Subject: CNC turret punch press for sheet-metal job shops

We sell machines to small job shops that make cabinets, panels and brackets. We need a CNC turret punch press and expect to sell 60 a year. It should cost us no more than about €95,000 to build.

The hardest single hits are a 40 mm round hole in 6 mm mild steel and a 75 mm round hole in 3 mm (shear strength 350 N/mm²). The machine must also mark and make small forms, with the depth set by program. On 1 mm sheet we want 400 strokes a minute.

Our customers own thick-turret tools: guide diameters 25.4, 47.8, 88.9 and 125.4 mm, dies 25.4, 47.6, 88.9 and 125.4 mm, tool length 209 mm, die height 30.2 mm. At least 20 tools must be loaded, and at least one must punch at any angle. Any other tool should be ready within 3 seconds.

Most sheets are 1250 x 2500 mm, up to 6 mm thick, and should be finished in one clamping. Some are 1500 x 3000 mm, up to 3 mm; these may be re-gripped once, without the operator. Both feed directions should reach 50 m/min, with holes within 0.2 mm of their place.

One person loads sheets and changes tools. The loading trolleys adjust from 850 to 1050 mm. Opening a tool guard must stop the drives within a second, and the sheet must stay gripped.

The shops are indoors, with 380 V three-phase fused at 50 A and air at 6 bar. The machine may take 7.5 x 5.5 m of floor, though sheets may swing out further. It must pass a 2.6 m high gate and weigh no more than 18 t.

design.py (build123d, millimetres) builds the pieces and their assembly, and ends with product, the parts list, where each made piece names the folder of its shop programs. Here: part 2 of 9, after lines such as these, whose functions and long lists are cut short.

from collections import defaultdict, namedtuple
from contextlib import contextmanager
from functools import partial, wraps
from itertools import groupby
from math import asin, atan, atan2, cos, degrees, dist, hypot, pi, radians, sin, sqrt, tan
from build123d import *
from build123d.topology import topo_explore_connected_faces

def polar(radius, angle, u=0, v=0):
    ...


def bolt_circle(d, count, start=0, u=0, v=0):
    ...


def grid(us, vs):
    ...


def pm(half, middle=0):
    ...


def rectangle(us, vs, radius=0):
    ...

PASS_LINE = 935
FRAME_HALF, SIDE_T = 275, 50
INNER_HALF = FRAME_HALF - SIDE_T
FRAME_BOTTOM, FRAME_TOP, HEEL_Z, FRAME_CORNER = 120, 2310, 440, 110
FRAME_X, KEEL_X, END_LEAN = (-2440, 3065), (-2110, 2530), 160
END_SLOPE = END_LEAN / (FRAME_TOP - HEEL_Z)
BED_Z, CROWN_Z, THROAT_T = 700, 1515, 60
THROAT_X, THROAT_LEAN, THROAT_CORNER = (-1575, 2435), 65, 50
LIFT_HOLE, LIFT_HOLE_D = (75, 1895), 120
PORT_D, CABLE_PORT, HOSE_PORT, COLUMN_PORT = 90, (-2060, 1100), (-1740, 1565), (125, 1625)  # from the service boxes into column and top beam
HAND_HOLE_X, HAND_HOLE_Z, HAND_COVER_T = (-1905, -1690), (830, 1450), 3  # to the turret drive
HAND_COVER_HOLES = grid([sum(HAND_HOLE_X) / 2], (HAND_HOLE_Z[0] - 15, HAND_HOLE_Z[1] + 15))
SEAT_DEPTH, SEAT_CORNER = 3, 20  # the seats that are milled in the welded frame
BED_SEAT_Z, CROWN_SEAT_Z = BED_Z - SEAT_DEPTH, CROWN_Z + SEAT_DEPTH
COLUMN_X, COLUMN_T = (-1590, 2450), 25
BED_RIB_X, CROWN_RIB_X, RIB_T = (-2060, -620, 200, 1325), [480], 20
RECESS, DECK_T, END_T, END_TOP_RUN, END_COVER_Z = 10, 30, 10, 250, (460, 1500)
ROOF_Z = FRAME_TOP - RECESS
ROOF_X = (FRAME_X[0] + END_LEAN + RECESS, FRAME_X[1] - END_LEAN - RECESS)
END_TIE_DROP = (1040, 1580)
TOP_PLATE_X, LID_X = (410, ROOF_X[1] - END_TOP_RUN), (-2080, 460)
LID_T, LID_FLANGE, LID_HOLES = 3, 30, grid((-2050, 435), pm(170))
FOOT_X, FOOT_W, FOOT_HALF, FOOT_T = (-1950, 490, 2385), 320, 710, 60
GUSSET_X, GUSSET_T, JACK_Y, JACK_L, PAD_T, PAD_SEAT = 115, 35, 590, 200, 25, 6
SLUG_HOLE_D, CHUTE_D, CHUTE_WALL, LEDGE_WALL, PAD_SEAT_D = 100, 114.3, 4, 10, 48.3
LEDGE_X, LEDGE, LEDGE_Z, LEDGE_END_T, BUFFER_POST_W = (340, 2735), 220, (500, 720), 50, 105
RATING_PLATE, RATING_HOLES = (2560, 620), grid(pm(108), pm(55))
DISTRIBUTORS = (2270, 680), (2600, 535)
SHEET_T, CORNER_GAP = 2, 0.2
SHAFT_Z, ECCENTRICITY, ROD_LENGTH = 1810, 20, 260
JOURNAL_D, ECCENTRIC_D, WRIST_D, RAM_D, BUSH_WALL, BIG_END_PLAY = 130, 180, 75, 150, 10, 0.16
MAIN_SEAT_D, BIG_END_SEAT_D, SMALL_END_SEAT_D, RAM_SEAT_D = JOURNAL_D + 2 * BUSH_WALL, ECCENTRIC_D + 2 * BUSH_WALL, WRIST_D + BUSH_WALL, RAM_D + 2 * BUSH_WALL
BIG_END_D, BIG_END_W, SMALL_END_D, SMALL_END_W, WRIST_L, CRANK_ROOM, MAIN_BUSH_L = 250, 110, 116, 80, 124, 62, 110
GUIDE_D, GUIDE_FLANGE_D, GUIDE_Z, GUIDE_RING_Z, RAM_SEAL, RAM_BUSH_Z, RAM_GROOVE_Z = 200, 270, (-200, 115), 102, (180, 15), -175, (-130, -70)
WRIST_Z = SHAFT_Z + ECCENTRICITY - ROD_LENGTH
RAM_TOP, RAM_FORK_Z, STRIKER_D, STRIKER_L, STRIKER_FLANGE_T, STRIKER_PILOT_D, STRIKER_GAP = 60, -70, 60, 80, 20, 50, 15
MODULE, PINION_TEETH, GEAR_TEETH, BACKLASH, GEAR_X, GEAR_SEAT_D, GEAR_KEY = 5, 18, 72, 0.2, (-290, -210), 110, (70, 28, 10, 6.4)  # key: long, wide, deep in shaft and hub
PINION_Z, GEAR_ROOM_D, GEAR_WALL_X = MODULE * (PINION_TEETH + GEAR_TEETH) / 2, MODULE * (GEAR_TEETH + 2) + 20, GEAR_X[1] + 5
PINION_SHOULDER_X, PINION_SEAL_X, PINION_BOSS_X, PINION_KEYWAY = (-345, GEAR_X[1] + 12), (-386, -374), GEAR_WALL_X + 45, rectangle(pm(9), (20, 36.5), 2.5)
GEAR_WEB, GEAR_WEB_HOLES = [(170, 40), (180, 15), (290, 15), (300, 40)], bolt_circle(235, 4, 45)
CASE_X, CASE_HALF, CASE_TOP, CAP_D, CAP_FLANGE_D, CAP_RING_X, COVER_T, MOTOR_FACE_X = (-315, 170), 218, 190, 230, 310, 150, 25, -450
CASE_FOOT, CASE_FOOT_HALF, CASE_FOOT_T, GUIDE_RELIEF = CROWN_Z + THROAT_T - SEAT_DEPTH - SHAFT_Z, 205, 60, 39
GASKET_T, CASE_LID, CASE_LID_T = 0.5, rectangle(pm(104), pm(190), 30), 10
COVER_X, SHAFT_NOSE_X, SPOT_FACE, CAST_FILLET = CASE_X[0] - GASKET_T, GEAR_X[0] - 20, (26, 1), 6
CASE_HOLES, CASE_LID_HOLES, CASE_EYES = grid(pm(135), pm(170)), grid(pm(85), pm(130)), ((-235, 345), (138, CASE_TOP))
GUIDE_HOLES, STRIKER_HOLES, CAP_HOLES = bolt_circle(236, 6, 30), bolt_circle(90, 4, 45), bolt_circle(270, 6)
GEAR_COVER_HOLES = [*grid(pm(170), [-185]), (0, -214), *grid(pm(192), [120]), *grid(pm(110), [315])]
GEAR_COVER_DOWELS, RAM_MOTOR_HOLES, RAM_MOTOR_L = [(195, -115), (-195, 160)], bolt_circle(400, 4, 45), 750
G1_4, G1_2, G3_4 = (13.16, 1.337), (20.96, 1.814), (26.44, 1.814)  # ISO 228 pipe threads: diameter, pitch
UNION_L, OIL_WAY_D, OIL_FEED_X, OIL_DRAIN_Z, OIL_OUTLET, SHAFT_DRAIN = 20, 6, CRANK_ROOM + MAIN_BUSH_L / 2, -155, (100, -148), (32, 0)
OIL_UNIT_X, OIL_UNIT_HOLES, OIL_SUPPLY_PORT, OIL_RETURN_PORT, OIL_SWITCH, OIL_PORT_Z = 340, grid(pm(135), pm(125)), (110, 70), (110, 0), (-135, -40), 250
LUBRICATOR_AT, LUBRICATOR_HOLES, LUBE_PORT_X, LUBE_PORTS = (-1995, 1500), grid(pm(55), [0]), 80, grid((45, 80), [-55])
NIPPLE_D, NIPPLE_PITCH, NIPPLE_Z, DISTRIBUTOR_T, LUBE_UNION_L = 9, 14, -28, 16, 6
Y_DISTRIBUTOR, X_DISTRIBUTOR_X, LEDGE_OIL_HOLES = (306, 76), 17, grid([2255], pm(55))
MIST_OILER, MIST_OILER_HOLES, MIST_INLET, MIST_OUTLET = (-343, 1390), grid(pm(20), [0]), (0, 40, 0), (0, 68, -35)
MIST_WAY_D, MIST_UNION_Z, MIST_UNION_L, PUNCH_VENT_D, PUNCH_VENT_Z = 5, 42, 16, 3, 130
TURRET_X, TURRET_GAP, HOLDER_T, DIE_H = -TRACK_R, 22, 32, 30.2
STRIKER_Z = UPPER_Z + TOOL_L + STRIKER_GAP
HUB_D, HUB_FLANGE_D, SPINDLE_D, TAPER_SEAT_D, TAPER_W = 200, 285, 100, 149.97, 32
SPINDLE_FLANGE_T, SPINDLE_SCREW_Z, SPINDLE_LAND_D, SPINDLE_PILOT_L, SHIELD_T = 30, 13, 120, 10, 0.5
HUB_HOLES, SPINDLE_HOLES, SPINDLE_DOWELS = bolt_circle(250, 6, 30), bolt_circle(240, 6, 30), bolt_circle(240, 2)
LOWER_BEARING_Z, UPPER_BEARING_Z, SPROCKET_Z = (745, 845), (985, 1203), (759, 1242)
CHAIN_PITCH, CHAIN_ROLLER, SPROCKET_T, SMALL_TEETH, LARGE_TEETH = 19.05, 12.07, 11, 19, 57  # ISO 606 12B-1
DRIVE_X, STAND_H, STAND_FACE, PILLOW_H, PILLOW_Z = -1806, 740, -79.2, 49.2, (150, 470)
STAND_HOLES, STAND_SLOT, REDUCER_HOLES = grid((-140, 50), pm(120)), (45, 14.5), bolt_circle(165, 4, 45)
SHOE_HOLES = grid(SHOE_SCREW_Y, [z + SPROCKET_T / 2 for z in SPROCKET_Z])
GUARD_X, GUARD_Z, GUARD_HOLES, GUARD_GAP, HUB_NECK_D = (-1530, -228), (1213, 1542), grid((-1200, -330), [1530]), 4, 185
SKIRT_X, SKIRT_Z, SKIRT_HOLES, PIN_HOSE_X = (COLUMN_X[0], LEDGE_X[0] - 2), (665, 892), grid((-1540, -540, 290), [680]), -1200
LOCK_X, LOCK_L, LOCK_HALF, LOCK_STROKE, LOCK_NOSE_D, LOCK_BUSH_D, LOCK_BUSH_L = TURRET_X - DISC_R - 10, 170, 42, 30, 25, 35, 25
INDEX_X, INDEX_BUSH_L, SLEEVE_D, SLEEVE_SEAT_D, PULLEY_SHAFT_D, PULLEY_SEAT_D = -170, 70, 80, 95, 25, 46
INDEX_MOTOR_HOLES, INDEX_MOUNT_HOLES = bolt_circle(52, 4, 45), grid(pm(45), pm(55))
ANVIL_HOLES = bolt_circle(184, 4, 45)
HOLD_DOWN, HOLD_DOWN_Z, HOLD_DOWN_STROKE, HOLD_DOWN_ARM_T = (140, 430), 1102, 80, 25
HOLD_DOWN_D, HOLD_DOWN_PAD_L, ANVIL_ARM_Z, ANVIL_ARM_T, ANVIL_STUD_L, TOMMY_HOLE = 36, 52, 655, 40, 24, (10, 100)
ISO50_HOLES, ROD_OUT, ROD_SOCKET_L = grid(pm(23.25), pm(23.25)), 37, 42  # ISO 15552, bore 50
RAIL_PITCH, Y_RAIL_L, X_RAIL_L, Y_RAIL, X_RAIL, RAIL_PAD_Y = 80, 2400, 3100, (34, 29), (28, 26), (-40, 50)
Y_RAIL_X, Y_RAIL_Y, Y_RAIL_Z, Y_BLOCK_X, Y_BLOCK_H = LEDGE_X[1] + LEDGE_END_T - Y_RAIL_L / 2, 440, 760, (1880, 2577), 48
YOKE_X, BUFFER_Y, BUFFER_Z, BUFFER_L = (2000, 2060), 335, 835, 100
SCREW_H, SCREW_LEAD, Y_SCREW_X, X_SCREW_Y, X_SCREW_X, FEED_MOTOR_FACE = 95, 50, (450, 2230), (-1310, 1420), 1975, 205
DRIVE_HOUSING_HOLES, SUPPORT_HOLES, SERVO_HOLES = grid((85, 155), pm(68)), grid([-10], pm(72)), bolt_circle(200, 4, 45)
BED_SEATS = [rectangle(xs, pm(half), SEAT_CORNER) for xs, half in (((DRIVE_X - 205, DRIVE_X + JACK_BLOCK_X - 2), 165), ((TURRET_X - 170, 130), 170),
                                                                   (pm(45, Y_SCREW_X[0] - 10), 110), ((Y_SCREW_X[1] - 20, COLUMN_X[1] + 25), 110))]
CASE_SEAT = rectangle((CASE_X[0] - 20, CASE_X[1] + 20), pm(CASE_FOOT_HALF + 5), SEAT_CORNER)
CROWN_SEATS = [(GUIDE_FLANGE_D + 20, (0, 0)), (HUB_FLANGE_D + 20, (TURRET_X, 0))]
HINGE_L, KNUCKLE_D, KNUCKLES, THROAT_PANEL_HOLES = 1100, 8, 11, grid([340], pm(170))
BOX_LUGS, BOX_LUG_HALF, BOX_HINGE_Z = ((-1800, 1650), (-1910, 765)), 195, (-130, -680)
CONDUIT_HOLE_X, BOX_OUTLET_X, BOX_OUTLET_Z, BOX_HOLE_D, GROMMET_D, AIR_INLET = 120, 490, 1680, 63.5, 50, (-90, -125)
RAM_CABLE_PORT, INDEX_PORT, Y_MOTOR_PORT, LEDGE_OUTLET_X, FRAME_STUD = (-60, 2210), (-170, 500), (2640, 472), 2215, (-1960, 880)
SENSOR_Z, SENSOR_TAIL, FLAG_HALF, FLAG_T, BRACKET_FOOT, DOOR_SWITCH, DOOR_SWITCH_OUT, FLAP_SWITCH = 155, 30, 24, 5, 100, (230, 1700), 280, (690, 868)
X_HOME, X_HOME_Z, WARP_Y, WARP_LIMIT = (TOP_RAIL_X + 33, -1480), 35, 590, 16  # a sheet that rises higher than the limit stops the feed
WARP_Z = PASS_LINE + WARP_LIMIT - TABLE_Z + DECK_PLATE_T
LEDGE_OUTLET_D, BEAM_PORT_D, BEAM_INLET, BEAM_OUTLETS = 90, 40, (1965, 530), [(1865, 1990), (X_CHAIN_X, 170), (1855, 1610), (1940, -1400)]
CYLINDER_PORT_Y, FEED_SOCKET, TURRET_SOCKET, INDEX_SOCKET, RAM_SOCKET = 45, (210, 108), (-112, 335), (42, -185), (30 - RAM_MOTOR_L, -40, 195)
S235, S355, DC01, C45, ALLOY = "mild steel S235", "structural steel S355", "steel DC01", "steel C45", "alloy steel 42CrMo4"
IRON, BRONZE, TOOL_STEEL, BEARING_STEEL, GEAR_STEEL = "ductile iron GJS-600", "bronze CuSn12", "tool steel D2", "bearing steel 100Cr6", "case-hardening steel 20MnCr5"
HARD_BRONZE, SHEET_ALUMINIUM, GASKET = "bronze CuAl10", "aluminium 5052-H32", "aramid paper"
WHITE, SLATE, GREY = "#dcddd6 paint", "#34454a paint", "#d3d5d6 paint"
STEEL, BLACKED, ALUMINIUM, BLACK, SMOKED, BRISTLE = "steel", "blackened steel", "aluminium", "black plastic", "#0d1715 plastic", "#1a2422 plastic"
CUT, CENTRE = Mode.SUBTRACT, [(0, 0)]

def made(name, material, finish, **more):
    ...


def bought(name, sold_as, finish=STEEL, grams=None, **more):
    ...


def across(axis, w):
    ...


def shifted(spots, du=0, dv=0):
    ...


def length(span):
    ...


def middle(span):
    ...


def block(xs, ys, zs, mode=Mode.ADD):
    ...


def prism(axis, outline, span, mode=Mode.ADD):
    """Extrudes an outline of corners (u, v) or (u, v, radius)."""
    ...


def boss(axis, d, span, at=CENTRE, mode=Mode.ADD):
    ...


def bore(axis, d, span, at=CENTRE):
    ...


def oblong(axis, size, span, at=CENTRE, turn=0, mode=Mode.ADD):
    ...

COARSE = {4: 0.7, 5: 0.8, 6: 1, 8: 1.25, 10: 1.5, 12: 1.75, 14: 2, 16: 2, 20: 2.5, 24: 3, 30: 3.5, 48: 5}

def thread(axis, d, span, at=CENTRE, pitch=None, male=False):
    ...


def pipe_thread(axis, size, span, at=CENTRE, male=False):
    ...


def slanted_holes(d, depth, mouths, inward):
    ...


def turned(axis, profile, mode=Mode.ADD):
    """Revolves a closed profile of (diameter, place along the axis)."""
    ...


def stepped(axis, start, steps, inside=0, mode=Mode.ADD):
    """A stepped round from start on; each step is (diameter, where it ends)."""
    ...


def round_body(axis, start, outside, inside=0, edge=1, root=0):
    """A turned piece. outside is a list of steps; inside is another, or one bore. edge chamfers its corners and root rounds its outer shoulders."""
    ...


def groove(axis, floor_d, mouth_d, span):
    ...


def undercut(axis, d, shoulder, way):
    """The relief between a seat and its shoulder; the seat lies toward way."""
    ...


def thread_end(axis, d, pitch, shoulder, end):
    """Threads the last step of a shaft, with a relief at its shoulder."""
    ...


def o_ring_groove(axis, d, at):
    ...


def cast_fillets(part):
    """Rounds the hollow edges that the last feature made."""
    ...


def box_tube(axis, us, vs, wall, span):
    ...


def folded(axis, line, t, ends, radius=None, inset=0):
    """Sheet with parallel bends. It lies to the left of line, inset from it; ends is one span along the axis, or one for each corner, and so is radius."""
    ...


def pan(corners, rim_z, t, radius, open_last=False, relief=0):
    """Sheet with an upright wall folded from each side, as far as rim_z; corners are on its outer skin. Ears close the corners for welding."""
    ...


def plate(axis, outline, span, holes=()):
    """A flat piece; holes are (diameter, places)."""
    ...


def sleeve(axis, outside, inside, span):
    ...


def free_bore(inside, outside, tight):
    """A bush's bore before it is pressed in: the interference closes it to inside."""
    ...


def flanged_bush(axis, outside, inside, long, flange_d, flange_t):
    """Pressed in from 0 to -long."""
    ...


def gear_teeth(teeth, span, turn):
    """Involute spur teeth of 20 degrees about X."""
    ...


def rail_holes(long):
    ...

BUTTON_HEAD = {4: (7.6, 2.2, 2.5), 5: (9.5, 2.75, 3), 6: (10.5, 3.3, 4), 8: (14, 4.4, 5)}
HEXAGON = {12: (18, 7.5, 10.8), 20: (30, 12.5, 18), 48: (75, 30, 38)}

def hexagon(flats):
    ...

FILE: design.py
def make_button_screw(d, long):
    head, high, key = BUTTON_HEAD[d]
    with BuildPart() as part:
        turned("Z", [(0, -long), (d, -long), (d, 0), (head, 0), (0.9 * head, 0.45 * high), (0.5 * head, high), (0, high)])
        prism("Z", hexagon(key), (0.35 * high, high), CUT)
    return part.part


def make_hex_bolt(d, long):
    with BuildPart() as part:
        boss("Z", d, (-long, 0))
        prism("Z", hexagon(HEXAGON[d][0]), (0, HEXAGON[d][1]))
    return part.part


def make_set_screw(d, long):
    with BuildPart() as part:
        boss("Z", d, (-long, 0))
        prism("Z", hexagon(d / 2), (-d / 2, 0), CUT)
    return part.part


def make_dowel(d, long):
    with BuildPart() as part:
        boss("Z", d, (0, long))
        chamfer(part.edges().filter_by(GeomType.CIRCLE), d / 10)
    return part.part


def lock_nut(d, pitch, outside, face, wide):
    with BuildPart() as part:
        turned("Z", [(0, 0), (face, 0), (outside, wide / 4), (outside, wide), (0, wide)])
        thread("Z", d, (0, wide), pitch=pitch)
        with PolarLocations(outside / 2, 4):
            Box(outside / 12, outside / 10, 2 * wide, mode=CUT)
    return part.part


@bought("Lock nut KM20", "self-locking slotted nut KM20, M100x2", grams=700)
def make_lock_nut_km20():
    return lock_nut(100, 2, 130, 120, 18)


@bought("Lock nut KMK8", "slotted lock nut KMK8, M40x1.5, with locking insert and its grub screw", grams=110)
def make_lock_nut_kmk8():
    with BuildPart() as part:
        add(lock_nut(40, 1.5, 58, 50, 11))
        slanted_holes(3, 3, [(*polar(29, 45), 6.5)], (-1, -1, 0))  # the grub screw's socket
    return part.part


BEARINGS = {"6208": ("BEARING 6208", 40, 52.8, 80, 18), "6018": ("BEARING 6018", 90, 106, 140, 24), "3208": ("double-row angular contact ball bearing 3208", 40, 52.8, 80, 30.2),
            "7208": ("angular contact ball bearing 7208", 40, 52.8, 80, 18), "32020": ("taper roller bearing 32020", 100, 124, 150, TAPER_W)}


def make_inner_ring(number):
    _, d, race, _, wide = BEARINGS[number]
    return sleeve("Z", race, d, (0, wide))


def make_outer_ring(number):
    _, _, race, outside, wide = BEARINGS[number]
    return sleeve("Z", outside, race + 0.1, (0, wide))


def o_ring(inside, cord):
    with BuildPart() as part:
        Torus((inside + cord) / 2, cord / 2)
    return part.part


def lip_seal(shaft, outside, wide):
    """Its back is on z = 0, and its lip looks up, toward the oil."""
    with BuildPart() as part:
        turned("Z", [(shaft + 2, 0), (outside, 0), (outside, wide), (outside - 6, wide), (outside - 6, 3), (shaft + 8, 3), (shaft + 6, wide - 2), (shaft + 2, wide - 2),
                     (shaft - 0.6, wide - 4), (shaft + 2, 3)])
    return part.part


def parallel_key(size, high):
    with BuildPart() as part:
        oblong("Z", size[:2], (0, high))
    return part.part


def cylinder_ports(stroke):
    return -15, -91 - stroke


def air_cylinder(stroke):
    """ISO 15552, bore 50: the front face is at z = 0 and the rod points up."""
    with BuildPart() as part:
        for span in ((-30, 0), (-106 - stroke, -76 - stroke)):
            prism("Z", rectangle(pm(32.5), pm(32.5), 6), span)
        prism("Z", rectangle(pm(31), pm(31), 12), (-76 - stroke, -30))
        boss("Z", 39.9, (0, 26))
        boss("Y", 16, (30, CYLINDER_PORT_Y), grid([0], cylinder_ports(stroke)))
        block(pm(4), (30, 37), pm(14, middle(cylinder_ports(stroke))))  # reed switch
        bore("Z", 20.1, (-70 - stroke, 26))
        thread("Z", 8, (0, -16), ISO50_HOLES)
    return part.part


def air_rod(out):
    """The rod's shoulder is at z = 0, ROD_OUT + out ahead of the cylinder's face."""
    with BuildPart() as part:
        boss("Z", 20, (-107 - out, 0))
        thread("Z", 16, (0, 32), pitch=1.5, male=True)
    return part.part


SHORT_CYLINDER, LONG_CYLINDER = "air cylinder ISO 15552 50 x 30, 6 bar, with reed switches", "air cylinder ISO 15552 50 x 80, 6 bar, with reed switches"


@bought("Pin cylinder", SHORT_CYLINDER, "black paint", 1050)
def make_pin_cylinder():
    return air_cylinder(LOCK_STROKE)


@bought("Pin cylinder rod", SHORT_CYLINDER, "chrome", 380)
def make_pin_cylinder_rod():
    return air_rod(LOCK_STROKE)


@bought("Hold down cylinder", LONG_CYLINDER, ALUMINIUM, 1300)
def make_hold_down_cylinder():
    return air_cylinder(HOLD_DOWN_STROKE)


@bought("Hold down rod", LONG_CYLINDER, "chrome", 500)
def make_hold_down_rod():
    return air_rod(HOLD_DOWN_STROKE)


# ---------------------------------------------------------------- frame
# The long plates keep the machine's datum: x = 0 at the punch.
@made("Side plate", S355, WHITE)
def make_side_plate():
    span = pm(SIDE_T / 2)
    with BuildPart() as part:
        prism("Y", [(KEEL_X[0], FRAME_BOTTOM), (KEEL_X[1], FRAME_BOTTOM), (FRAME_X[1], HEEL_Z), (FRAME_X[1] - END_LEAN, FRAME_TOP, FRAME_CORNER),
                    (FRAME_X[0] + END_LEAN, FRAME_TOP, FRAME_CORNER), (FRAME_X[0], HEEL_Z)], span)
        prism("Y", [(THROAT_X[0], BED_Z, THROAT_CORNER), (THROAT_X[1], BED_Z, THROAT_CORNER), (THROAT_X[1] - THROAT_LEAN, CROWN_Z, THROAT_CORNER),
                    (THROAT_X[0] + THROAT_LEAN, CROWN_Z, THROAT_CORNER)], span, CUT)
        bore("Y", LIFT_HOLE_D, span, [LIFT_HOLE])
        prism("Y", rectangle(HAND_HOLE_X, HAND_HOLE_Z, 60), span, CUT)
        for d, ports in ((PORT_D, [CABLE_PORT, HOSE_PORT]), (150, [INDEX_PORT]), (GROMMET_D, [Y_MOTOR_PORT])):
            bore("Y", d, span, ports)
        thread("Y", 8, span, [FRAME_STUD, *((x + dx, z) for x, z in BOX_LUGS for dx in pm(BOX_LUG_HALF))])
        thread("Y", 6, span, hood_holes() + shifted(LUBRICATOR_HOLES, *LUBRICATOR_AT) + GUARD_HOLES + SKIRT_HOLES + HAND_COVER_HOLES)
    return part.part


@made("Keel plate", S355, WHITE)
def make_keel_plate():
    return plate("Z", rectangle((KEEL_X[0], COLUMN_X[1]), pm(INNER_HALF)), (0, DECK_T), [(CHUTE_D + 0.2, CENTRE)])


@made("Bed rib", S355, WHITE)
def make_bed_rib():
    high = BED_Z - THROAT_T - FRAME_BOTTOM - DECK_T
    return plate("X", rectangle(pm(INNER_HALF), (0, high)), pm(RIB_T / 2), [(200, [(0, high / 2)])])


@made("Slug chute", S235, WHITE)
def make_slug_chute():
    return sleeve("Z", CHUTE_D, CHUTE_D - 2 * CHUTE_WALL, (0, BED_Z - THROAT_T - FRAME_BOTTOM))


@made("Bed plate", S355, WHITE)
def make_bed_plate():
    through, blind = (0, -THROAT_T), (-SEAT_DEPTH, -45)
    with BuildPart() as part:
        block((KEEL_X[0], COLUMN_X[1]), pm(INNER_HALF), through)
        for seat in BED_SEATS:
            prism("Z", seat, (0, -SEAT_DEPTH), CUT)
        bore("Z", SLUG_HOLE_D, through)
        bore("Z", 90, through, [(INDEX_X, 0)])
        bore("Z", SPINDLE_D, (0, -SEAT_DEPTH - SPINDLE_PILOT_L - 2), [(TURRET_X, 0)])
        thread("Z", 8, (-SEAT_DEPTH, -28), shifted(INDEX_MOUNT_HOLES, INDEX_X))
        thread("Z", 16, (-SEAT_DEPTH, -52), shifted(SPINDLE_HOLES, TURRET_X))
        thread("Z", 12, blind, ANVIL_HOLES + shifted(STAND_HOLES, DRIVE_X) + shifted(SUPPORT_HOLES, Y_SCREW_X[0]) + shifted(DRIVE_HOUSING_HOLES, Y_SCREW_X[1]))
    return part.part


@made("Crown plate", S355, WHITE)
def make_crown_plate():
    with BuildPart() as part:
        block(COLUMN_X, pm(INNER_HALF), (0, THROAT_T))
        prism("Z", CASE_SEAT, (THROAT_T - SEAT_DEPTH, THROAT_T), CUT)
        for d, at in CROWN_SEATS:
            bore("Z", d, (0, SEAT_DEPTH), [at])
        bore("Z", GUIDE_D, (0, THROAT_T))
        bore("Z", 33, (0, THROAT_T), CASE_HOLES)
        bore("Z", 12, (0, 32), shifted(SPINDLE_DOWELS, TURRET_X))
        thread("Z", 12, (SEAT_DEPTH, 35), GUIDE_HOLES)
        thread("Z", 16, (SEAT_DEPTH, 52), shifted(SPINDLE_HOLES, TURRET_X))
        thread("Z", 6, (0, 16), THROAT_PANEL_HOLES)
    return part.part


@made("Crown rib", S355, WHITE)
def make_crown_rib():
    high = ROOF_Z - DECK_T - CROWN_Z - THROAT_T
    return plate("X", rectangle(pm(INNER_HALF), (0, high)), pm(RIB_T / 2), [(200, [(0, high / 2)])])


@made("Feed column plate", S355, WHITE)
def make_feed_column_plate():
    with BuildPart() as part:
        block((0, COLUMN_T), pm(INNER_HALF), (FRAME_BOTTOM - BED_Z, ROOF_Z - DECK_T - BED_Z))
        prism("X", rectangle(pm(130), (-20, 260), 25), (0, COLUMN_T), CUT)  # the Y motor passes here
    return part.part


@made("Turret column plate", S355, WHITE)
def make_turret_column_plate():
    with BuildPart() as part:
        block((-COLUMN_T, 0), pm(INNER_HALF), (0, ROOF_Z - BED_Z))
        oblong("X", (260, 60), (-COLUMN_T, 0), [(0, z + SPROCKET_T / 2 - BED_Z) for z in SPROCKET_Z], mode=CUT)  # the chains pass here
        for d, port in ((PORT_D, COLUMN_PORT), (GROMMET_D, RAM_CABLE_PORT)):
            bore("X", d, (-COLUMN_T, 0), shifted([port], 0, -BED_Z))
        thread("X", 8, (-COLUMN_T, 0), shifted(SHOE_HOLES, 0, -BED_Z))
    return part.part


@made("Top plate", S355, WHITE)
def make_top_plate():
    with BuildPart() as part:
        block(TOP_PLATE_X, pm(INNER_HALF), (-DECK_T, 0))
        thread("Z", 8, (0, -DECK_T), LID_HOLES[2:])
    return part.part


@made("End plate", S235, WHITE)
def make_end_plate():
    drop = ROOF_Z - END_COVER_Z[1]
    with BuildPart() as part:
        folded("Y", [(drop * END_SLOPE, -drop), (0, 0), (-END_TOP_RUN, 0)], END_T, pm(INNER_HALF), radius=FRAME_CORNER - RECESS - END_T)
        thread("Z", 8, (0, -END_T), [(ROOF_X[0] - x, y) for x, y in LID_HOLES[:2]])
    return part.part


@made("End tie", S235, WHITE)
def make_end_tie():
    with BuildPart() as part:
        block((-50, 0), pm(INNER_HALF), pm(25))
        thread("X", 8, (0, -20))
    return part.part


@made("End cover", DC01, WHITE)
def make_end_cover():
    half, slant = INNER_HALF - 2, hypot(1, END_SLOPE)
    return plate("X", rectangle(pm(half), [round((z - ROOF_Z) * slant) - 2 for z in END_COVER_Z]), (-SHEET_T, 0), [(9, [(0, -drop) for drop in END_TIE_DROP])])


@made("Top lid", DC01, WHITE)
def make_top_lid():
    """Its edges are folded down where it spans the ram drive"""
    half = INNER_HALF - 3
    with BuildPart() as part:
        folded("X", [(half, -LID_FLANGE), (half, LID_T), (-half, LID_T), (-half, -LID_FLANGE)], LID_T, (COLUMN_X[0] + 10, TOP_PLATE_X[0] - 10))
        block(LID_X, pm(half - 3 * LID_T), (0, LID_T))
        bore("Z", 9, (0, LID_T), LID_HOLES)
        oblong("Z", (260, 8), (0, LID_T), [(-1150 + 40 * k, 0) for k in range(16)], 90, CUT)  # vents over the ram motor
    return part.part


@made("Foot plate", S235, WHITE)
def make_foot_plate():
    with BuildPart() as part:
        block(pm(FOOT_W / 2), pm(FOOT_HALF), (-FOOT_T, 0))
        thread("Z", 48, (0, -FOOT_T), grid([0], pm(JACK_Y)))
    return part.part


@made("Foot gusset", S235, WHITE)
def make_foot_gusset():
    return plate("X", [(0, 0), (0, 215), (-70, 215), (-385, 58), (-385, 0)], pm(GUSSET_T / 2), [(90, [(-125, 105)])])


@made("Floor pad", S235, "#23241f paint")
def make_floor_pad():
    with BuildPart() as part:
        prism("Z", rectangle(pm(165), pm(145), 10), (0, PAD_T))
        bore("Z", PAD_SEAT_D, (PAD_T - PAD_SEAT, PAD_T))  # seat of the jack screw
    return part.part


@made("Skid block", S235, WHITE)
def make_skid_block():
    return plate("Z", rectangle(pm(35), pm(FRAME_HALF)), (-40, 0))


@made("Ledge", S355, WHITE)
def make_ledge():
    """Its origin is at the outer end. Both faces are drilled alike, so that it serves either side."""
    spots = shifted(RATING_HOLES, *RATING_PLATE) + [spot for at in DISTRIBUTORS for spot in shifted(distributor_holes(3), *at)]
    with BuildPart() as part:
        box_tube("X", pm(LEDGE / 2), (0, LEDGE), LEDGE_WALL, (-length(LEDGE_X), 0))
        bore("Z", LEDGE_OUTLET_D, (0, LEDGE_WALL), [(LEDGE_OUTLET_X - LEDGE_X[1], 0)])
        bore("Z", 20, (LEDGE - LEDGE_WALL, LEDGE), shifted(LEDGE_OIL_HOLES, -LEDGE_X[1]))
        for side in (-1, 1):
            thread("Y", 5, (side * LEDGE / 2, side * (LEDGE / 2 - LEDGE_WALL)), shifted(spots, -LEDGE_X[1], -LEDGE_Z[0]))
    return part.part


@made("Rail pad", S355, WHITE)
def make_rail_pad():
    with BuildPart() as part:
        block(pm(Y_RAIL_L / 2), RAIL_PAD_Y, (LEDGE_Z[1] - Y_RAIL_Z, 5))
        block(pm(Y_RAIL_L / 2), (RAIL_PAD_Y[0], Y_RAIL[0] / 2), (0, 5), CUT)  # rail bed 35 with its shoulder
        thread("Z", 8, (0, -22), grid(rail_holes(Y_RAIL_L), [0]))
    return part.part


@made("Ledge end", S235, WHITE)
def make_ledge_end():
    """Its post carries the buffer. The saddle passes beside the post, so that the buffer can give 25 with the blocks still on their rails."""
    return plate("X", [(0, -32), (0, 432), (-BUFFER_POST_W, 380), (-BUFFER_POST_W, LEDGE), (-LEDGE, LEDGE), (-LEDGE, -5)], pm(LEDGE_END_T / 2))


@made("Buffer stop", S235, WHITE)
def make_buffer_stop():
    return plate("X", rectangle(pm(40), (LEDGE_Z[1] - BUFFER_Z, 45)), (-25, 0))


# Two Y buffers of 2000 N/mm stop the beam from full speed (750 J) within 20.
@bought("Y buffer", "polyurethane block buffer 70 x 80 x 100, 90 Shore A, bonded", "black rubber", 650, material="rubber PU")
def make_y_buffer():
    return plate("X", rectangle(pm(35), pm(40), 5), (0, BUFFER_L))


def flag(sensor_z, d):
    with BuildPart() as part:
        prism("Y", rectangle(pm(FLAG_HALF), (0, sensor_z + 17), 4), (-FLAG_T, 0))
        thread("Y", d, (-FLAG_T, 0), [(0, sensor_z)], 1)
    return part.part


def sensor_bracket(sensor_z, foot):
    with BuildPart() as part:
        folded("X", [(-foot, 0), (0, 0), (0, sensor_z + 20)], FLAG_T, pm(FLAG_HALF))
        thread("Y", 12, (-FLAG_T, 0), [(0, sensor_z)], 1)
    return part.part


@made("Switch flag", S235, WHITE)
def make_switch_flag():
    return flag(SENSOR_Z, 12)


@made("X home flag", S235, SLATE)
def make_x_home_flag():
    return sensor_bracket(X_HOME_Z, BRACKET_FOOT / 2)


@made("Warp flag", S235, SLATE)
def make_warp_flag():
    return flag(WARP_Z, 18)


@made("Switch bracket", S235, WHITE)
def make_switch_bracket():
    """Carries a hood door's interlock"""
    return sensor_bracket(DOOR_SWITCH_OUT, BRACKET_FOOT)


@made("Rating plate", SHEET_ALUMINIUM, ALUMINIUM)
def make_rating_plate():
    return plate("Y", rectangle(pm(118), pm(65), 3), (-1, 0), [(5.5, RATING_HOLES)])


def nipples(count):
    return [NIPPLE_PITCH * (k - (count - 1) / 2) for k in range(count)]


def distributor_holes(count):
    return grid(pm(nipples(count)[-1] + NIPPLE_PITCH), [0])


def distributor_end(count):
    return nipples(count)[-1] + NIPPLE_PITCH + 10


def distributor(count):
    block(pm(distributor_end(count)), (-DISTRIBUTOR_T, 0), pm(10))
    boss("Z", NIPPLE_D, (NIPPLE_Z, -10), grid(nipples(count), [-DISTRIBUTOR_T / 2]))
    bore("Y", 5.5, (-DISTRIBUTOR_T, 0), distributor_holes(count))


@bought("Oil distributor", "metering oil distributor, 3 ports, with a cap for a spare one", "brass", 160)
def make_oil_distributor():
    with BuildPart() as part:
        distributor(3)
    return part.part


@bought("Y oil distributor", "metering oil distributor, 7 outlets, inlet and through port", "brass", 380)
def make_y_oil_distributor():
    with BuildPart() as part:
        distributor(9)
    return part.part


@bought("X oil distributor", "metering oil distributor, 5 outlets and inlet", "brass", 210)
def make_x_oil_distributor():
    with BuildPart() as part:
        distributor(4)
        for end in (-1, 1):
            boss("X", NIPPLE_D, (end * distributor_end(4), end * (distributor_end(4) + LUBE_UNION_L)), [(-DISTRIBUTOR_T / 2, 0)])
    return part.part


@made("Slug tray", DC01, "#1d1f20 paint")
def make_slug_tray():
    with BuildPart() as part:
        pan([(x, y, 0) for x, y, _ in rectangle(pm(260), pm(332))], 110, SHEET_T, SHEET_T)
        oblong("Y", (110, 26), pm(332), [(0, 82)], mode=CUT)
    return part.part


@made("Hold down arm", S235, WHITE)
def make_hold_down_arm():
    reach, sill = FRAME_HALF + 45 - HOLD_DOWN[1], CROWN_Z - HOLD_DOWN_Z
    with BuildPart() as part:
        prism("X", [(0, sill + 20), (0, sill + 180), (reach, sill + 110), (reach, 0), (-25, 0), (-25, sill - 20)], pm(HOLD_DOWN_ARM_T / 2))
        thread("X", 5, pm(HOLD_DOWN_ARM_T / 2), shifted(MIST_OILER_HOLES, MIST_OILER[0] + FRAME_HALF, MIST_OILER[1] - HOLD_DOWN_Z))
    return part.part


@made("Cylinder plate", S235, WHITE)
def make_cylinder_plate():
    return plate("Z", rectangle(pm(42), (-42, 130), 6), (-12, 0), [(40, CENTRE), (9, ISO50_HOLES)])


@made("Hold down pad", C45, BLACKED, threads=True)
def make_hold_down_pad():
    with BuildPart() as part:
        round_body("Z", -HOLD_DOWN_PAD_L, [(HOLD_DOWN_D, 12 - HOLD_DOWN_PAD_L), (26, 0)], root=1.5)
        thread("Z", 16, (0, -ROD_SOCKET_L), pitch=1.5)
    return part.part


@made("Anvil arm", S235, WHITE, threads=True)
def make_anvil_arm():
    """y = 0 on the frame's face"""
    reach = FRAME_HALF - HOLD_DOWN[1]
    with BuildPart() as part:
        prism("X", [(0, -70), (0, 0), (reach - 25, 0), (reach - 25, -45, 10)], pm(ANVIL_ARM_T / 2))
        thread("Z", 16, (0, -ANVIL_STUD_L - 12), [(0, reach)])
    return part.part


@made("Hold down anvil", C45, BLACKED, threads=True)
def make_hold_down_anvil():
    """Ends on the pass line; the pad presses the sheet onto it while the clamps take a new grip"""
    with BuildPart() as part:
        round_body("Z", -ANVIL_STUD_L, [(16, 0), (HOLD_DOWN_D, PASS_LINE - ANVIL_ARM_Z)], edge=2)
        thread_end("Z", 16, COARSE[16], 0, -ANVIL_STUD_L)
        bore("X", TOMMY_HOLE[0], pm(HOLD_DOWN_D / 2), [(0, TOMMY_HOLE[1])])
    return part.part


# ---------------------------------------------------------------- ram drive, about the axis of the eccentric shaft
# The oil enters over the inner main bush, runs through the shaft to the outer bush and the big end, and down the rod to the wrist pin.
# It fills the ram's fork, from which the ram bush is fed, spills into the gear room, where the wheel dips, and leaves by the gear cover.
def case_outline(foot):
    half = [(CASE_FOOT_HALF, foot), (CASE_FOOT_HALF, -200), (CASE_HALF, -150), (CASE_HALF, 170, 60), (135, 345, 30)]
    return half + [(-y, *rest) for y, *rest in reversed(half)]


def ram_housing_casting(stock=0):
    """Crank box and gear room on one foot; stock lies on the faces that are machined."""
    foot, floor, top, pinion = CASE_FOOT - stock, CASE_FOOT + CASE_FOOT_T, CASE_TOP + stock, [(0, PINION_Z)]
    left, right, (eye_x, eye_z) = CASE_X[0] - stock, CASE_X[1] + stock, CASE_EYES[0]
    with BuildPart() as part:
        prism("X", case_outline(foot), (left, CASE_X[0] + 40))
        boss("X", GEAR_ROOM_D + 36, (left, GEAR_WALL_X + 25))
        cast_fillets(part)
        boss("X", 166, (left, PINION_BOSS_X), pinion)
        cast_fillets(part)
        boss("Z", 48, (PINION_Z, eye_z + stock), [(eye_x, 0)])
        cast_fillets(part)
        block((left, right), pm(CASE_FOOT_HALF), (foot, CASE_FOOT + 40))
        block((GEAR_WALL_X + 25, right), pm(CASE_FOOT_HALF), (foot, floor))
        prism("Z", CASE_LID, (floor, top))
        boss("X", MAIN_SEAT_D + 70, (GEAR_WALL_X, 0))
        cast_fillets(part)
        boss("X", CAP_FLANGE_D, (0, right))
        cast_fillets(part)
        block((GEAR_WALL_X, right), pm(22), (floor, top))
        cast_fillets(part)
        block((GEAR_WALL_X, 0), pm(150), pm(12))
        cast_fillets(part)
        prism("Z", rectangle(pm(CRANK_ROOM + 4), pm(155), 12), (floor, top), CUT)
        boss("X", 200, (-CRANK_ROOM - 4, stock - CRANK_ROOM))
        bore("X", GEAR_ROOM_D, (left, GEAR_WALL_X))
        bore("X", 130, (left, GEAR_WALL_X), pinion)
        bore("Z", GUIDE_D - 2 * stock, (foot, floor + 3))
        bore("X", WRIST_D + 5, (0, right), [(0, WRIST_Z - SHAFT_Z)])  # the wrist pin goes in here
        bore("X", CAP_D - 2 * stock, (0, right))
        bore("X", MAIN_SEAT_D - 2 * stock, (GEAR_WALL_X, 0))
    return part.part


@made("Ram housing", IRON, SLATE)
def make_ram_housing():
    pinion, shoulder, relief = [(0, PINION_Z)], PINION_SHOULDER_X[1] + 18, CASE_FOOT + GUIDE_RELIEF
    with BuildPart() as part:
        add(ram_housing_casting())
        block((PINION_BOSS_X - 1, CASE_X[1]), pm(CASE_HALF), (CASE_TOP, 2 * PINION_Z), CUT)
        bore("X", 79.98, (GEAR_WALL_X, shoulder), pinion)  # housing seat 6208
        bore("X", 68, (GEAR_WALL_X, shoulder + 4), pinion)
        turned("X", [(CAP_D, CASE_X[1] - 5), (CAP_D + 4, CASE_X[1]), (CAP_D, CASE_X[1])], CUT)
        turned("Z", [(GUIDE_D, relief + 5), (GUIDE_D + 4, relief), (GUIDE_D + 4, CASE_FOOT), (GUIDE_D, CASE_FOOT)], CUT)  # the O-ring passes the wrist pin's tunnel untouched
        bore("Z", 10, (0, CASE_TOP), [(-OIL_FEED_X, 0)])
        pipe_thread("Z", G1_4, (CASE_TOP, CASE_TOP - 22), [(-OIL_FEED_X, 0)])  # G1/4 port
        bore("X", 25, (GEAR_WALL_X, 0), [(0, OIL_DRAIN_Z)])
        bore("X", 12, (CASE_X[0], CASE_X[0] + 25), GEAR_COVER_DOWELS)
        thread("Z", 30, (CASE_FOOT, CASE_FOOT + CASE_FOOT_T), CASE_HOLES)
        thread("Z", 8, (CASE_TOP, CASE_TOP - 24), CASE_LID_HOLES)
        thread("X", 12, (CASE_X[1], CASE_X[1] - 30), CAP_HOLES)
        thread("X", 12, (CASE_X[0], CASE_X[0] + 30), GEAR_COVER_HOLES)
        for x, z in CASE_EYES:
            thread("Z", 20, (z, z - 44), [(x, 0)])  # for eye bolts
    return part.part


@made("Ram housing lid", S235, SLATE)
def make_ram_housing_lid():
    with BuildPart() as part:
        prism("Z", CASE_LID, (0, CASE_LID_T))
        bore("Z", 9, (0, CASE_LID_T), CASE_LID_HOLES)
        pipe_thread("Z", G1_2, (CASE_LID_T, 0))
    return part.part


@made("Lid gasket", GASKET, "#4f7a5a plastic")
def make_lid_gasket():
    with BuildPart() as part:
        prism("Z", CASE_LID, (0, GASKET_T))
        prism("Z", rectangle(pm(CRANK_ROOM + 4), pm(155), 12), (0, GASKET_T), CUT)
        bore("Z", 9, (0, GASKET_T), CASE_LID_HOLES)
    return part.part


@made("Gear cover gasket", GASKET, "#4f7a5a plastic")
def make_gear_cover_gasket():
    return plate("X", case_outline(CASE_FOOT + 6), (-GASKET_T, 0), [(GEAR_ROOM_D, CENTRE), (142, [(0, PINION_Z)]), (13, GEAR_COVER_HOLES + GEAR_COVER_DOWELS)])


@bought("Breather", "filler breather G1/2 with filter", "brass", 70)
def make_breather():
    with BuildPart() as part:
        prism("Z", hexagon(27), (0, 8))
        round_body("Z", 8, [(18, 16), (36, 34)], edge=2)
        pipe_thread("Z", G1_2, (0, -10), male=True)
        bore("Z", 10, (-10, 16))
    return part.part


@made("Main bearing cap", IRON, SLATE)
def make_main_bearing_cap():
    back = CASE_X[1] + COVER_T
    with BuildPart() as part:
        round_body("X", CRANK_ROOM, [(CAP_D - 0.04, CASE_X[1]), (CAP_FLANGE_D, back)], [(MAIN_SEAT_D, CRANK_ROOM + MAIN_BUSH_L + 5), (0, back)], edge=2)
        o_ring_groove("X", CAP_D, CAP_RING_X)
        bore("X", 13.5, (CASE_X[1], back), CAP_HOLES)
        thread("X", 12, (back, CASE_X[1]), bolt_circle(2 * CAP_HOLES[0][0], 2, 90))  # to lift it and to jack it out
    return part.part


@bought("Cap O-ring", "ORING 220x5", "black rubber", material="rubber NBR")
def make_cap_o_ring():
    return o_ring(CAP_D - 10, 5)


@bought("Guide O-ring", "ORING 190x5", "black rubber", material="rubber NBR")
def make_guide_o_ring():
    return o_ring(GUIDE_D - 10, 5)


@made("Main bush", BRONZE, "bronze")
def make_main_bush():
    feed = CRANK_ROOM - OIL_FEED_X
    with BuildPart() as part:
        flanged_bush("X", MAIN_SEAT_D, JOURNAL_D, MAIN_BUSH_L, 190, CRANK_ROOM - BIG_END_W / 2 - 0.2)
        groove("X", JOURNAL_D + 5, JOURNAL_D, pm(5, feed))
        bore("Z", 8, (0, MAIN_SEAT_D), [(feed, 0)])
    return part.part

@made("Eccentric shaft", C45, STEEL)
def make_eccentric_shaft():
    nose, shoulder, tail = SHAFT_NOSE_X, GEAR_X[0] + 1, CRANK_ROOM + MAIN_BUSH_L
    key_l, key_w, key_depth, _ = GEAR_KEY
    with BuildPart() as part:
        round_body("X", nose, [(100, shoulder), (GEAR_SEAT_D + 0.09, GEAR_X[1]), (JOURNAL_D - 0.1, tail)], edge=1.5, root=1)  # the gear is shrunk on at 150 deg C
        thread_end("X", 100, 2, shoulder, nose)  # KM20 thread
        boss("X", ECCENTRIC_D - BIG_END_PLAY, pm(BIG_END_W / 2), [(0, ECCENTRICITY)])
        oblong("Z", (key_l, key_w - 0.04), (GEAR_SEAT_D / 2 - key_depth, GEAR_SEAT_D), [(middle(GEAR_X), 0)], mode=CUT)
        bore("X", 8.5, (nose, OIL_FEED_X + 8))
        thread("X", 10, (nose, nose + 20))
        bore("Z", OIL_WAY_D, (0, JOURNAL_D), grid(pm(OIL_FEED_X), [0]))
        bore("Z", OIL_WAY_D, (0, -ECCENTRIC_D))
        bore("X", 10, (nose, tail), [SHAFT_DRAIN])  # drains the room behind the outer bush
    return part.part


@bought("Gear key", "parallel key DIN 6885 A 28 x 16 x 70", grams=225)
def make_gear_key():
    return parallel_key(GEAR_KEY, 16)


@made("Ram gear", GEAR_STEEL, STEEL)
def make_ram_gear():
    span = pm(length(GEAR_X) / 2)
    with BuildPart() as part:
        gear_teeth(GEAR_TEETH, span, 90)
        bore("X", GEAR_SEAT_D, span)
        for side in (-1, 1):
            turned("X", [(d, side * x) for d, x in GEAR_WEB], CUT)
            turned("X", [(GEAR_SEAT_D, side * (span[1] - 1.5)), (GEAR_SEAT_D + 3, side * span[1]), (GEAR_SEAT_D, side * span[1])], CUT)
        block(span, pm(GEAR_KEY[1] / 2), (0, GEAR_SEAT_D / 2 + GEAR_KEY[3]), CUT)
        bore("X", 35, span, GEAR_WEB_HOLES)
    return part.part


@made("Pinion shaft", GEAR_STEEL, STEEL)
def make_pinion_shaft():
    mouth, (rear, front) = MOTOR_FACE_X + 10, PINION_SHOULDER_X
    with BuildPart() as part:
        round_body("X", mouth, [(90.02, rear), (102, rear + 20), (74, GEAR_X[0] + 5), (50, front), (40.02, front + 17)], [(60, mouth + 103), (0, front + 17)])  # shaft seats 6018 and 6208
        undercut("X", 90, rear, -1)
        undercut("X", 40, front, 1)
        gear_teeth(PINION_TEETH, GEAR_X, -90 + 180 / PINION_TEETH)
        prism("X", PINION_KEYWAY, (mouth, mouth + 98), CUT)  # keyed hub 60
    return part.part


@bought("Pinion seal", "radial shaft seal DIN 3760 A 90 x 120 x 12", "black rubber", 95, material="rubber NBR")
def make_pinion_seal():
    return lip_seal(90, 120, length(PINION_SEAL_X))


def gear_cover_casting(stock=0):
    """Its origin is on the pinion's axis, in the joint face. Three ribs carry the motor's flange."""
    face = MOTOR_FACE_X - COVER_X
    with BuildPart() as part:
        prism("X", shifted(case_outline(CASE_FOOT + 6), 0, -PINION_Z), (-COVER_T, stock))
        boss("X", 185, (face, 0))
        cast_fillets(part)
        prism("X", rectangle(pm(170), pm(170), 25), (face - stock, face + 30))
        cast_fillets(part)
        prism("Y", [(face + 20, 0), (face + 20, -145), (-10, -310), (-10, 0)], pm(10))
        block((face + 20, -10), pm(150), pm(10, 30))
        cast_fillets(part)
        bore("X", 105, (face - stock, stock))
    return part.part


@made("Gear cover", IRON, SLATE)
def make_gear_cover():
    """It is centred on the housing by a mandrel through both pinion seats, and the two are reamed together for their dowels, which lie clear of the motor's flange."""
    face, plate_x = MOTOR_FACE_X - COVER_X, (-COVER_T, 0)
    with BuildPart() as part:
        add(gear_cover_casting())
        bore("X", 250, (face, face + 6))  # the motor's spigot
        stepped("X", PINION_SEAL_X[0] - COVER_X, [(120, PINION_SHOULDER_X[0] - 24 - COVER_X), (139.97, 0)], mode=CUT)  # seal, housing seat 6018
        turned("X", [(139.97, -5), (144, 0), (139.97, 0)], CUT)
        bore("X", 13.5, plate_x, shifted(GEAR_COVER_HOLES, 0, -PINION_Z))
        bore("X", SPOT_FACE[0], (-COVER_T, SPOT_FACE[1] - COVER_T), shifted(GEAR_COVER_HOLES, 0, -PINION_Z))
        bore("X", SPOT_FACE[0], (face, -COVER_T), shifted(GEAR_COVER_HOLES[-2:], 0, -PINION_Z))  # the key reaches the top screws through the flange
        bore("X", 12, plate_x, shifted(GEAR_COVER_DOWELS, 0, -PINION_Z))
        pipe_thread("X", G3_4, plate_x, shifted([OIL_OUTLET], 0, -PINION_Z))  # G3/4 port
        thread("X", 16, (face, face + 30), RAM_MOTOR_HOLES)
    return part.part


# The rated force, 6 above the die, asks 6400 N m of the eccentric shaft with the friction of its bushes; motor and gears give 6470.
RAM_TORQUE, RAM_PEAK_TORQUE = 550, 1650
RAM_MOTOR = f"AC torque servo motor 380 V 20 kW, {RAM_TORQUE} N m at 350 rpm, peak {RAM_PEAK_TORQUE} N m, up to 1000 rpm, with brake and absolute encoder"


@bought("Ram motor", RAM_MOTOR, "black paint", 330000)
def make_ram_motor():
    with BuildPart() as part:
        prism("X", rectangle(pm(170), pm(170), 25), (-25, 0))
        prism("X", bolt_circle(360, 8, 22.5), (-RAM_MOTOR_L, -25))
        stepped("X", -RAM_MOTOR_L - 130, [(130, -RAM_MOTOR_L - 80), (260, -RAM_MOTOR_L)])
        block(pm(80, RAM_SOCKET[0] + 90), pm(80), (160, 225))
        boss("X", 40, pm(5, RAM_SOCKET[0] + 5), [RAM_SOCKET[1:]])
        boss("X", 249.95, (0, 5))
        stepped("X", -200, [(70.1, -179.9), (60.1, 5)], mode=CUT)
        bore("X", 17.5, (-25, 0), RAM_MOTOR_HOLES)
    return part.part


@bought("Ram motor shaft", RAM_MOTOR, grams=7000)
def make_ram_motor_shaft():
    with BuildPart() as part:
        round_body("X", -199.9, [(70, -180), (60, 5), (59.98, 110)])  # the motor's own bearing locates it; a keyed slip fit in the pinion
        oblong("Z", (90, 18), (23, 34), [(60, 0)])
    return part.part


@made("Connecting rod", C45, STEEL)
def make_connecting_rod():
    small = [(0, -ROD_LENGTH)]
    with BuildPart() as part:
        with BuildSketch(across("X", -SMALL_END_W / 2)) as sketch:
            Circle(BIG_END_D / 2)
            Polygon((-70, -60), (-32, -ROD_LENGTH), (32, -ROD_LENGTH), (70, -60), align=None)
            with Locations(*small):
                Circle(SMALL_END_D / 2)
            fillet(sketch.vertices().filter_by_position(Axis.Y, 10 - ROD_LENGTH, -60), 30)
        extrude(sketch.sketch, SMALL_END_W)
        boss("X", BIG_END_D - 14, pm(BIG_END_W / 2))
        bore("X", BIG_END_SEAT_D, pm(BIG_END_W / 2))
        bore("X", SMALL_END_SEAT_D, pm(SMALL_END_W / 2), small)
        bore("Z", OIL_WAY_D, (0, -ROD_LENGTH - SMALL_END_D))
    return part.part


def rod_bush(outside, tight, inside, wide, oil_way):
    with BuildPart() as part:
        round_body("X", -wide / 2, [(outside + tight, wide / 2)], free_bore(inside, outside, tight))
        groove("X", round(inside) + 4, inside, pm(5))
        bore("Z", 8, (0, oil_way * outside))
    return part.part


@made("Big end bush", BRONZE, "bronze")
def make_big_end_bush():
    return rod_bush(BIG_END_SEAT_D, 0.09, ECCENTRIC_D, BIG_END_W, -1)


@made("Small end bush", HARD_BRONZE, "bronze")
def make_small_end_bush():
    """Aluminium bronze: it bears 50 MPa at the rated force."""
    return rod_bush(SMALL_END_SEAT_D, 0.06, WRIST_D + 0.12, SMALL_END_W, 1)


@made("Wrist pin", GEAR_STEEL, STEEL)
def make_wrist_pin():
    """Pressed against a shoulder in the ram; the ram bush covers its other end."""
    with BuildPart() as part:
        round_body("X", -WRIST_L / 2, [(WRIST_D + 0.05, WRIST_L / 2)], edge=1.5)
    return part.part


RAM_OIL_Z = [CROWN_SEAT_Z + z + ECCENTRICITY - WRIST_Z for z in RAM_GROOVE_Z]


@made("Ram", ALLOY, STEEL)
def make_ram():
    """Its origin is on the wrist pin. Its oil ways pass the grooves of the bush at half stroke."""
    nose, half = STRIKER_Z + STRIKER_L - WRIST_Z, SMALL_END_W / 2 + 0.5
    with BuildPart() as part:
        round_body("Z", nose, [(RAM_D - 0.06, RAM_TOP)], [(STRIKER_PILOT_D, nose + 8), (0, RAM_TOP)], edge=2)
        prism("Y", [(-half, RAM_TOP), (-half, RAM_FORK_Z, 11), (half, RAM_FORK_Z, 11), (half, RAM_TOP)], pm(RAM_D / 2), CUT)
        stepped("X", -RAM_D / 2, [(50, -WRIST_L / 2), (WRIST_D, RAM_D / 2)], mode=CUT)
        bore("Z", 10, (RAM_FORK_Z, RAM_OIL_Z[0] - 8))
        bore("X", OIL_WAY_D, (0, RAM_D), grid([0], RAM_OIL_Z))
        thread("Z", 10, (nose, nose + 24), STRIKER_HOLES)
    return part.part


@made("Striker", C45, BLACKED)
def make_striker():
    flange = (STRIKER_L - STRIKER_FLANGE_T, STRIKER_L)
    with BuildPart() as part:
        round_body("Z", 0, [(STRIKER_D, flange[0]), (120, STRIKER_L), (STRIKER_PILOT_D - 0.2, STRIKER_L + 6)], edge=1.5, root=1.5)
        bore("Z", 11, flange, STRIKER_HOLES)
        thread("Y", 10, (-STRIKER_D / 2, 14 - STRIKER_D / 2), [(0, MIST_UNION_Z)], 1)
        bore("Y", MIST_WAY_D, (-STRIKER_D / 2, 0), [(0, MIST_UNION_Z)])
        bore("Z", MIST_WAY_D + 1, (0, MIST_UNION_Z + 5))  # blows oil mist into the punch that it strikes
    return part.part


@made("Ram guide", C45, BLACKED)
def make_ram_guide():
    low, high = GUIDE_Z
    with BuildPart() as part:
        round_body("Z", low, [(GUIDE_D, -COVER_T), (GUIDE_FLANGE_D, 0), (GUIDE_D - 0.04, high)], [(RAM_SEAL[0], low + RAM_SEAL[1]), (RAM_D + 4, RAM_BUSH_Z), (RAM_SEAT_D, high)], edge=1.5)
        undercut("Z", GUIDE_D, 0, 1)
        o_ring_groove("Z", GUIDE_D, GUIDE_RING_Z)
        bore("Z", 13.5, (-COVER_T, 0), GUIDE_HOLES)
    return part.part


@made("Ram bush", BRONZE, "bronze")
def make_ram_bush():
    tight = 0.08
    with BuildPart() as part:
        round_body("Z", RAM_BUSH_Z, [(RAM_SEAT_D + tight, GUIDE_Z[1])], free_bore(RAM_D, RAM_SEAT_D, tight), edge=1.5)
        for z in RAM_GROOVE_Z:
            groove("Z", RAM_D + 4, RAM_D, pm(3, z))
    return part.part


@bought("Ram seal", "rod lip seal 150 x 180 x 15", "black rubber", 140, material="rubber NBR")
def make_ram_seal():
    return lip_seal(RAM_D, *RAM_SEAL)


# ---------------------------------------------------------------- oil set, in the far service box
def hose_union(size, flats, ways):
    with BuildPart() as part:
        prism("Z", hexagon(flats), (0, UNION_L))
        pipe_thread("Z", size, (0, -8), male=True)
        bore("Z", OIL_WAY_D, (-8, UNION_L), ways)
    return part.part


@bought("Supply union", "hose union G1/4 for hose 10", "brass", 30)
def make_supply_union():
    return hose_union(G1_4, 19, CENTRE)


@bought("Return union", "hose union G3/4 for hose 25, with strainer", "brass", 110)
def make_return_union():
    return hose_union(G3_4, 32, bolt_circle(13.5, 6))


@bought("Oil unit", "circulating oil unit 18 l: gear pump 4 l/min, 380 V 180 W, relief valve 3 bar, filter, air cooler, level and pressure switches, hose unions", "#3f6f9a paint", 19000)
def make_oil_unit():
    lid = 225
    with BuildPart() as part:
        prism("Z", rectangle(pm(155), pm(145), 12), (0, lid - 5))
        prism("Z", rectangle(pm(160), pm(150), 12), (lid - 5, lid))
        for d, span, at in ((140, (lid, 270), (-80, 65)), (118, (270, 455), (-80, 65)), (76, (lid, 375), (40, 85)), (46, (lid, 275), (105, -95)),
                            (24, (lid, OIL_PORT_Z), OIL_SWITCH)):  # pump, motor, filter, filler, switches
            boss("Z", d, span, [at])
        block(pm(38, -80), (110, 150), (340, 420))
        block((-150, 40), (-135, -75), (lid, 410))
        with Locations(*[(-55, -105, z) for z in range(250, 400, 15)]):
            Box(160, 60, 7, mode=CUT)
        oblong("Y", (130, 28), (145, 160), [(60, 130)], 90)  # level gauge
        for size, at in ((G1_4, OIL_SUPPLY_PORT), (G3_4, OIL_RETURN_PORT)):
            boss("Z", round(size[0]) + 14, (lid, OIL_PORT_Z), [at])
        thread("Z", 8, (0, 16), OIL_UNIT_HOLES)
    return part.part


@bought("Lubricator", "central lubrication pump 2 l, 24 V 25 W, 15 bar, with level switch", "#c9b77a plastic", 2600)
def make_lubricator():
    """y = 0 on the frame's face, z = 0 on its screws."""
    with BuildPart() as part:
        prism("Y", rectangle(pm(70), (-80, 12), 5), (0, 4))
        prism("Z", rectangle(pm(70), (4, 125), 10), (-85, -20))
        prism("Z", rectangle(pm(66), (8, 121), 16), (-225, -85))
        boss("Z", 40, (-20, -2), [(-30, 85)])
        boss("X", 12, (70, LUBE_PORT_X), LUBE_PORTS)
        bore("Y", 6.6, (0, 4), LUBRICATOR_HOLES)
    return part.part


@bought("Mist oiler", "tool oil mist lubricator 0.2 l, 6 bar, with push-in ports 6", "#c9b77a plastic", 450)
def make_mist_oiler():
    """y = 0 on the face of the near hold down arm, z = 0 on its screws."""
    with BuildPart() as part:
        prism("Y", rectangle(pm(30), (-55, 10), 4), (0, 4))
        prism("Z", rectangle(pm(30), (4, 60), 6), (-60, -12))
        boss("Z", 52, (-170, -60), [(0, 32)])
        fillet(part.edges().sort_by(Axis.Z)[0], 15)
        boss("Z", 12, (-12, MIST_INLET[2]), [MIST_INLET[:2]])
        boss("Y", 12, (60, MIST_OUTLET[1]), [MIST_OUTLET[::2]])
        bore("Y", 5.5, (0, 4), MIST_OILER_HOLES)
    return part.part
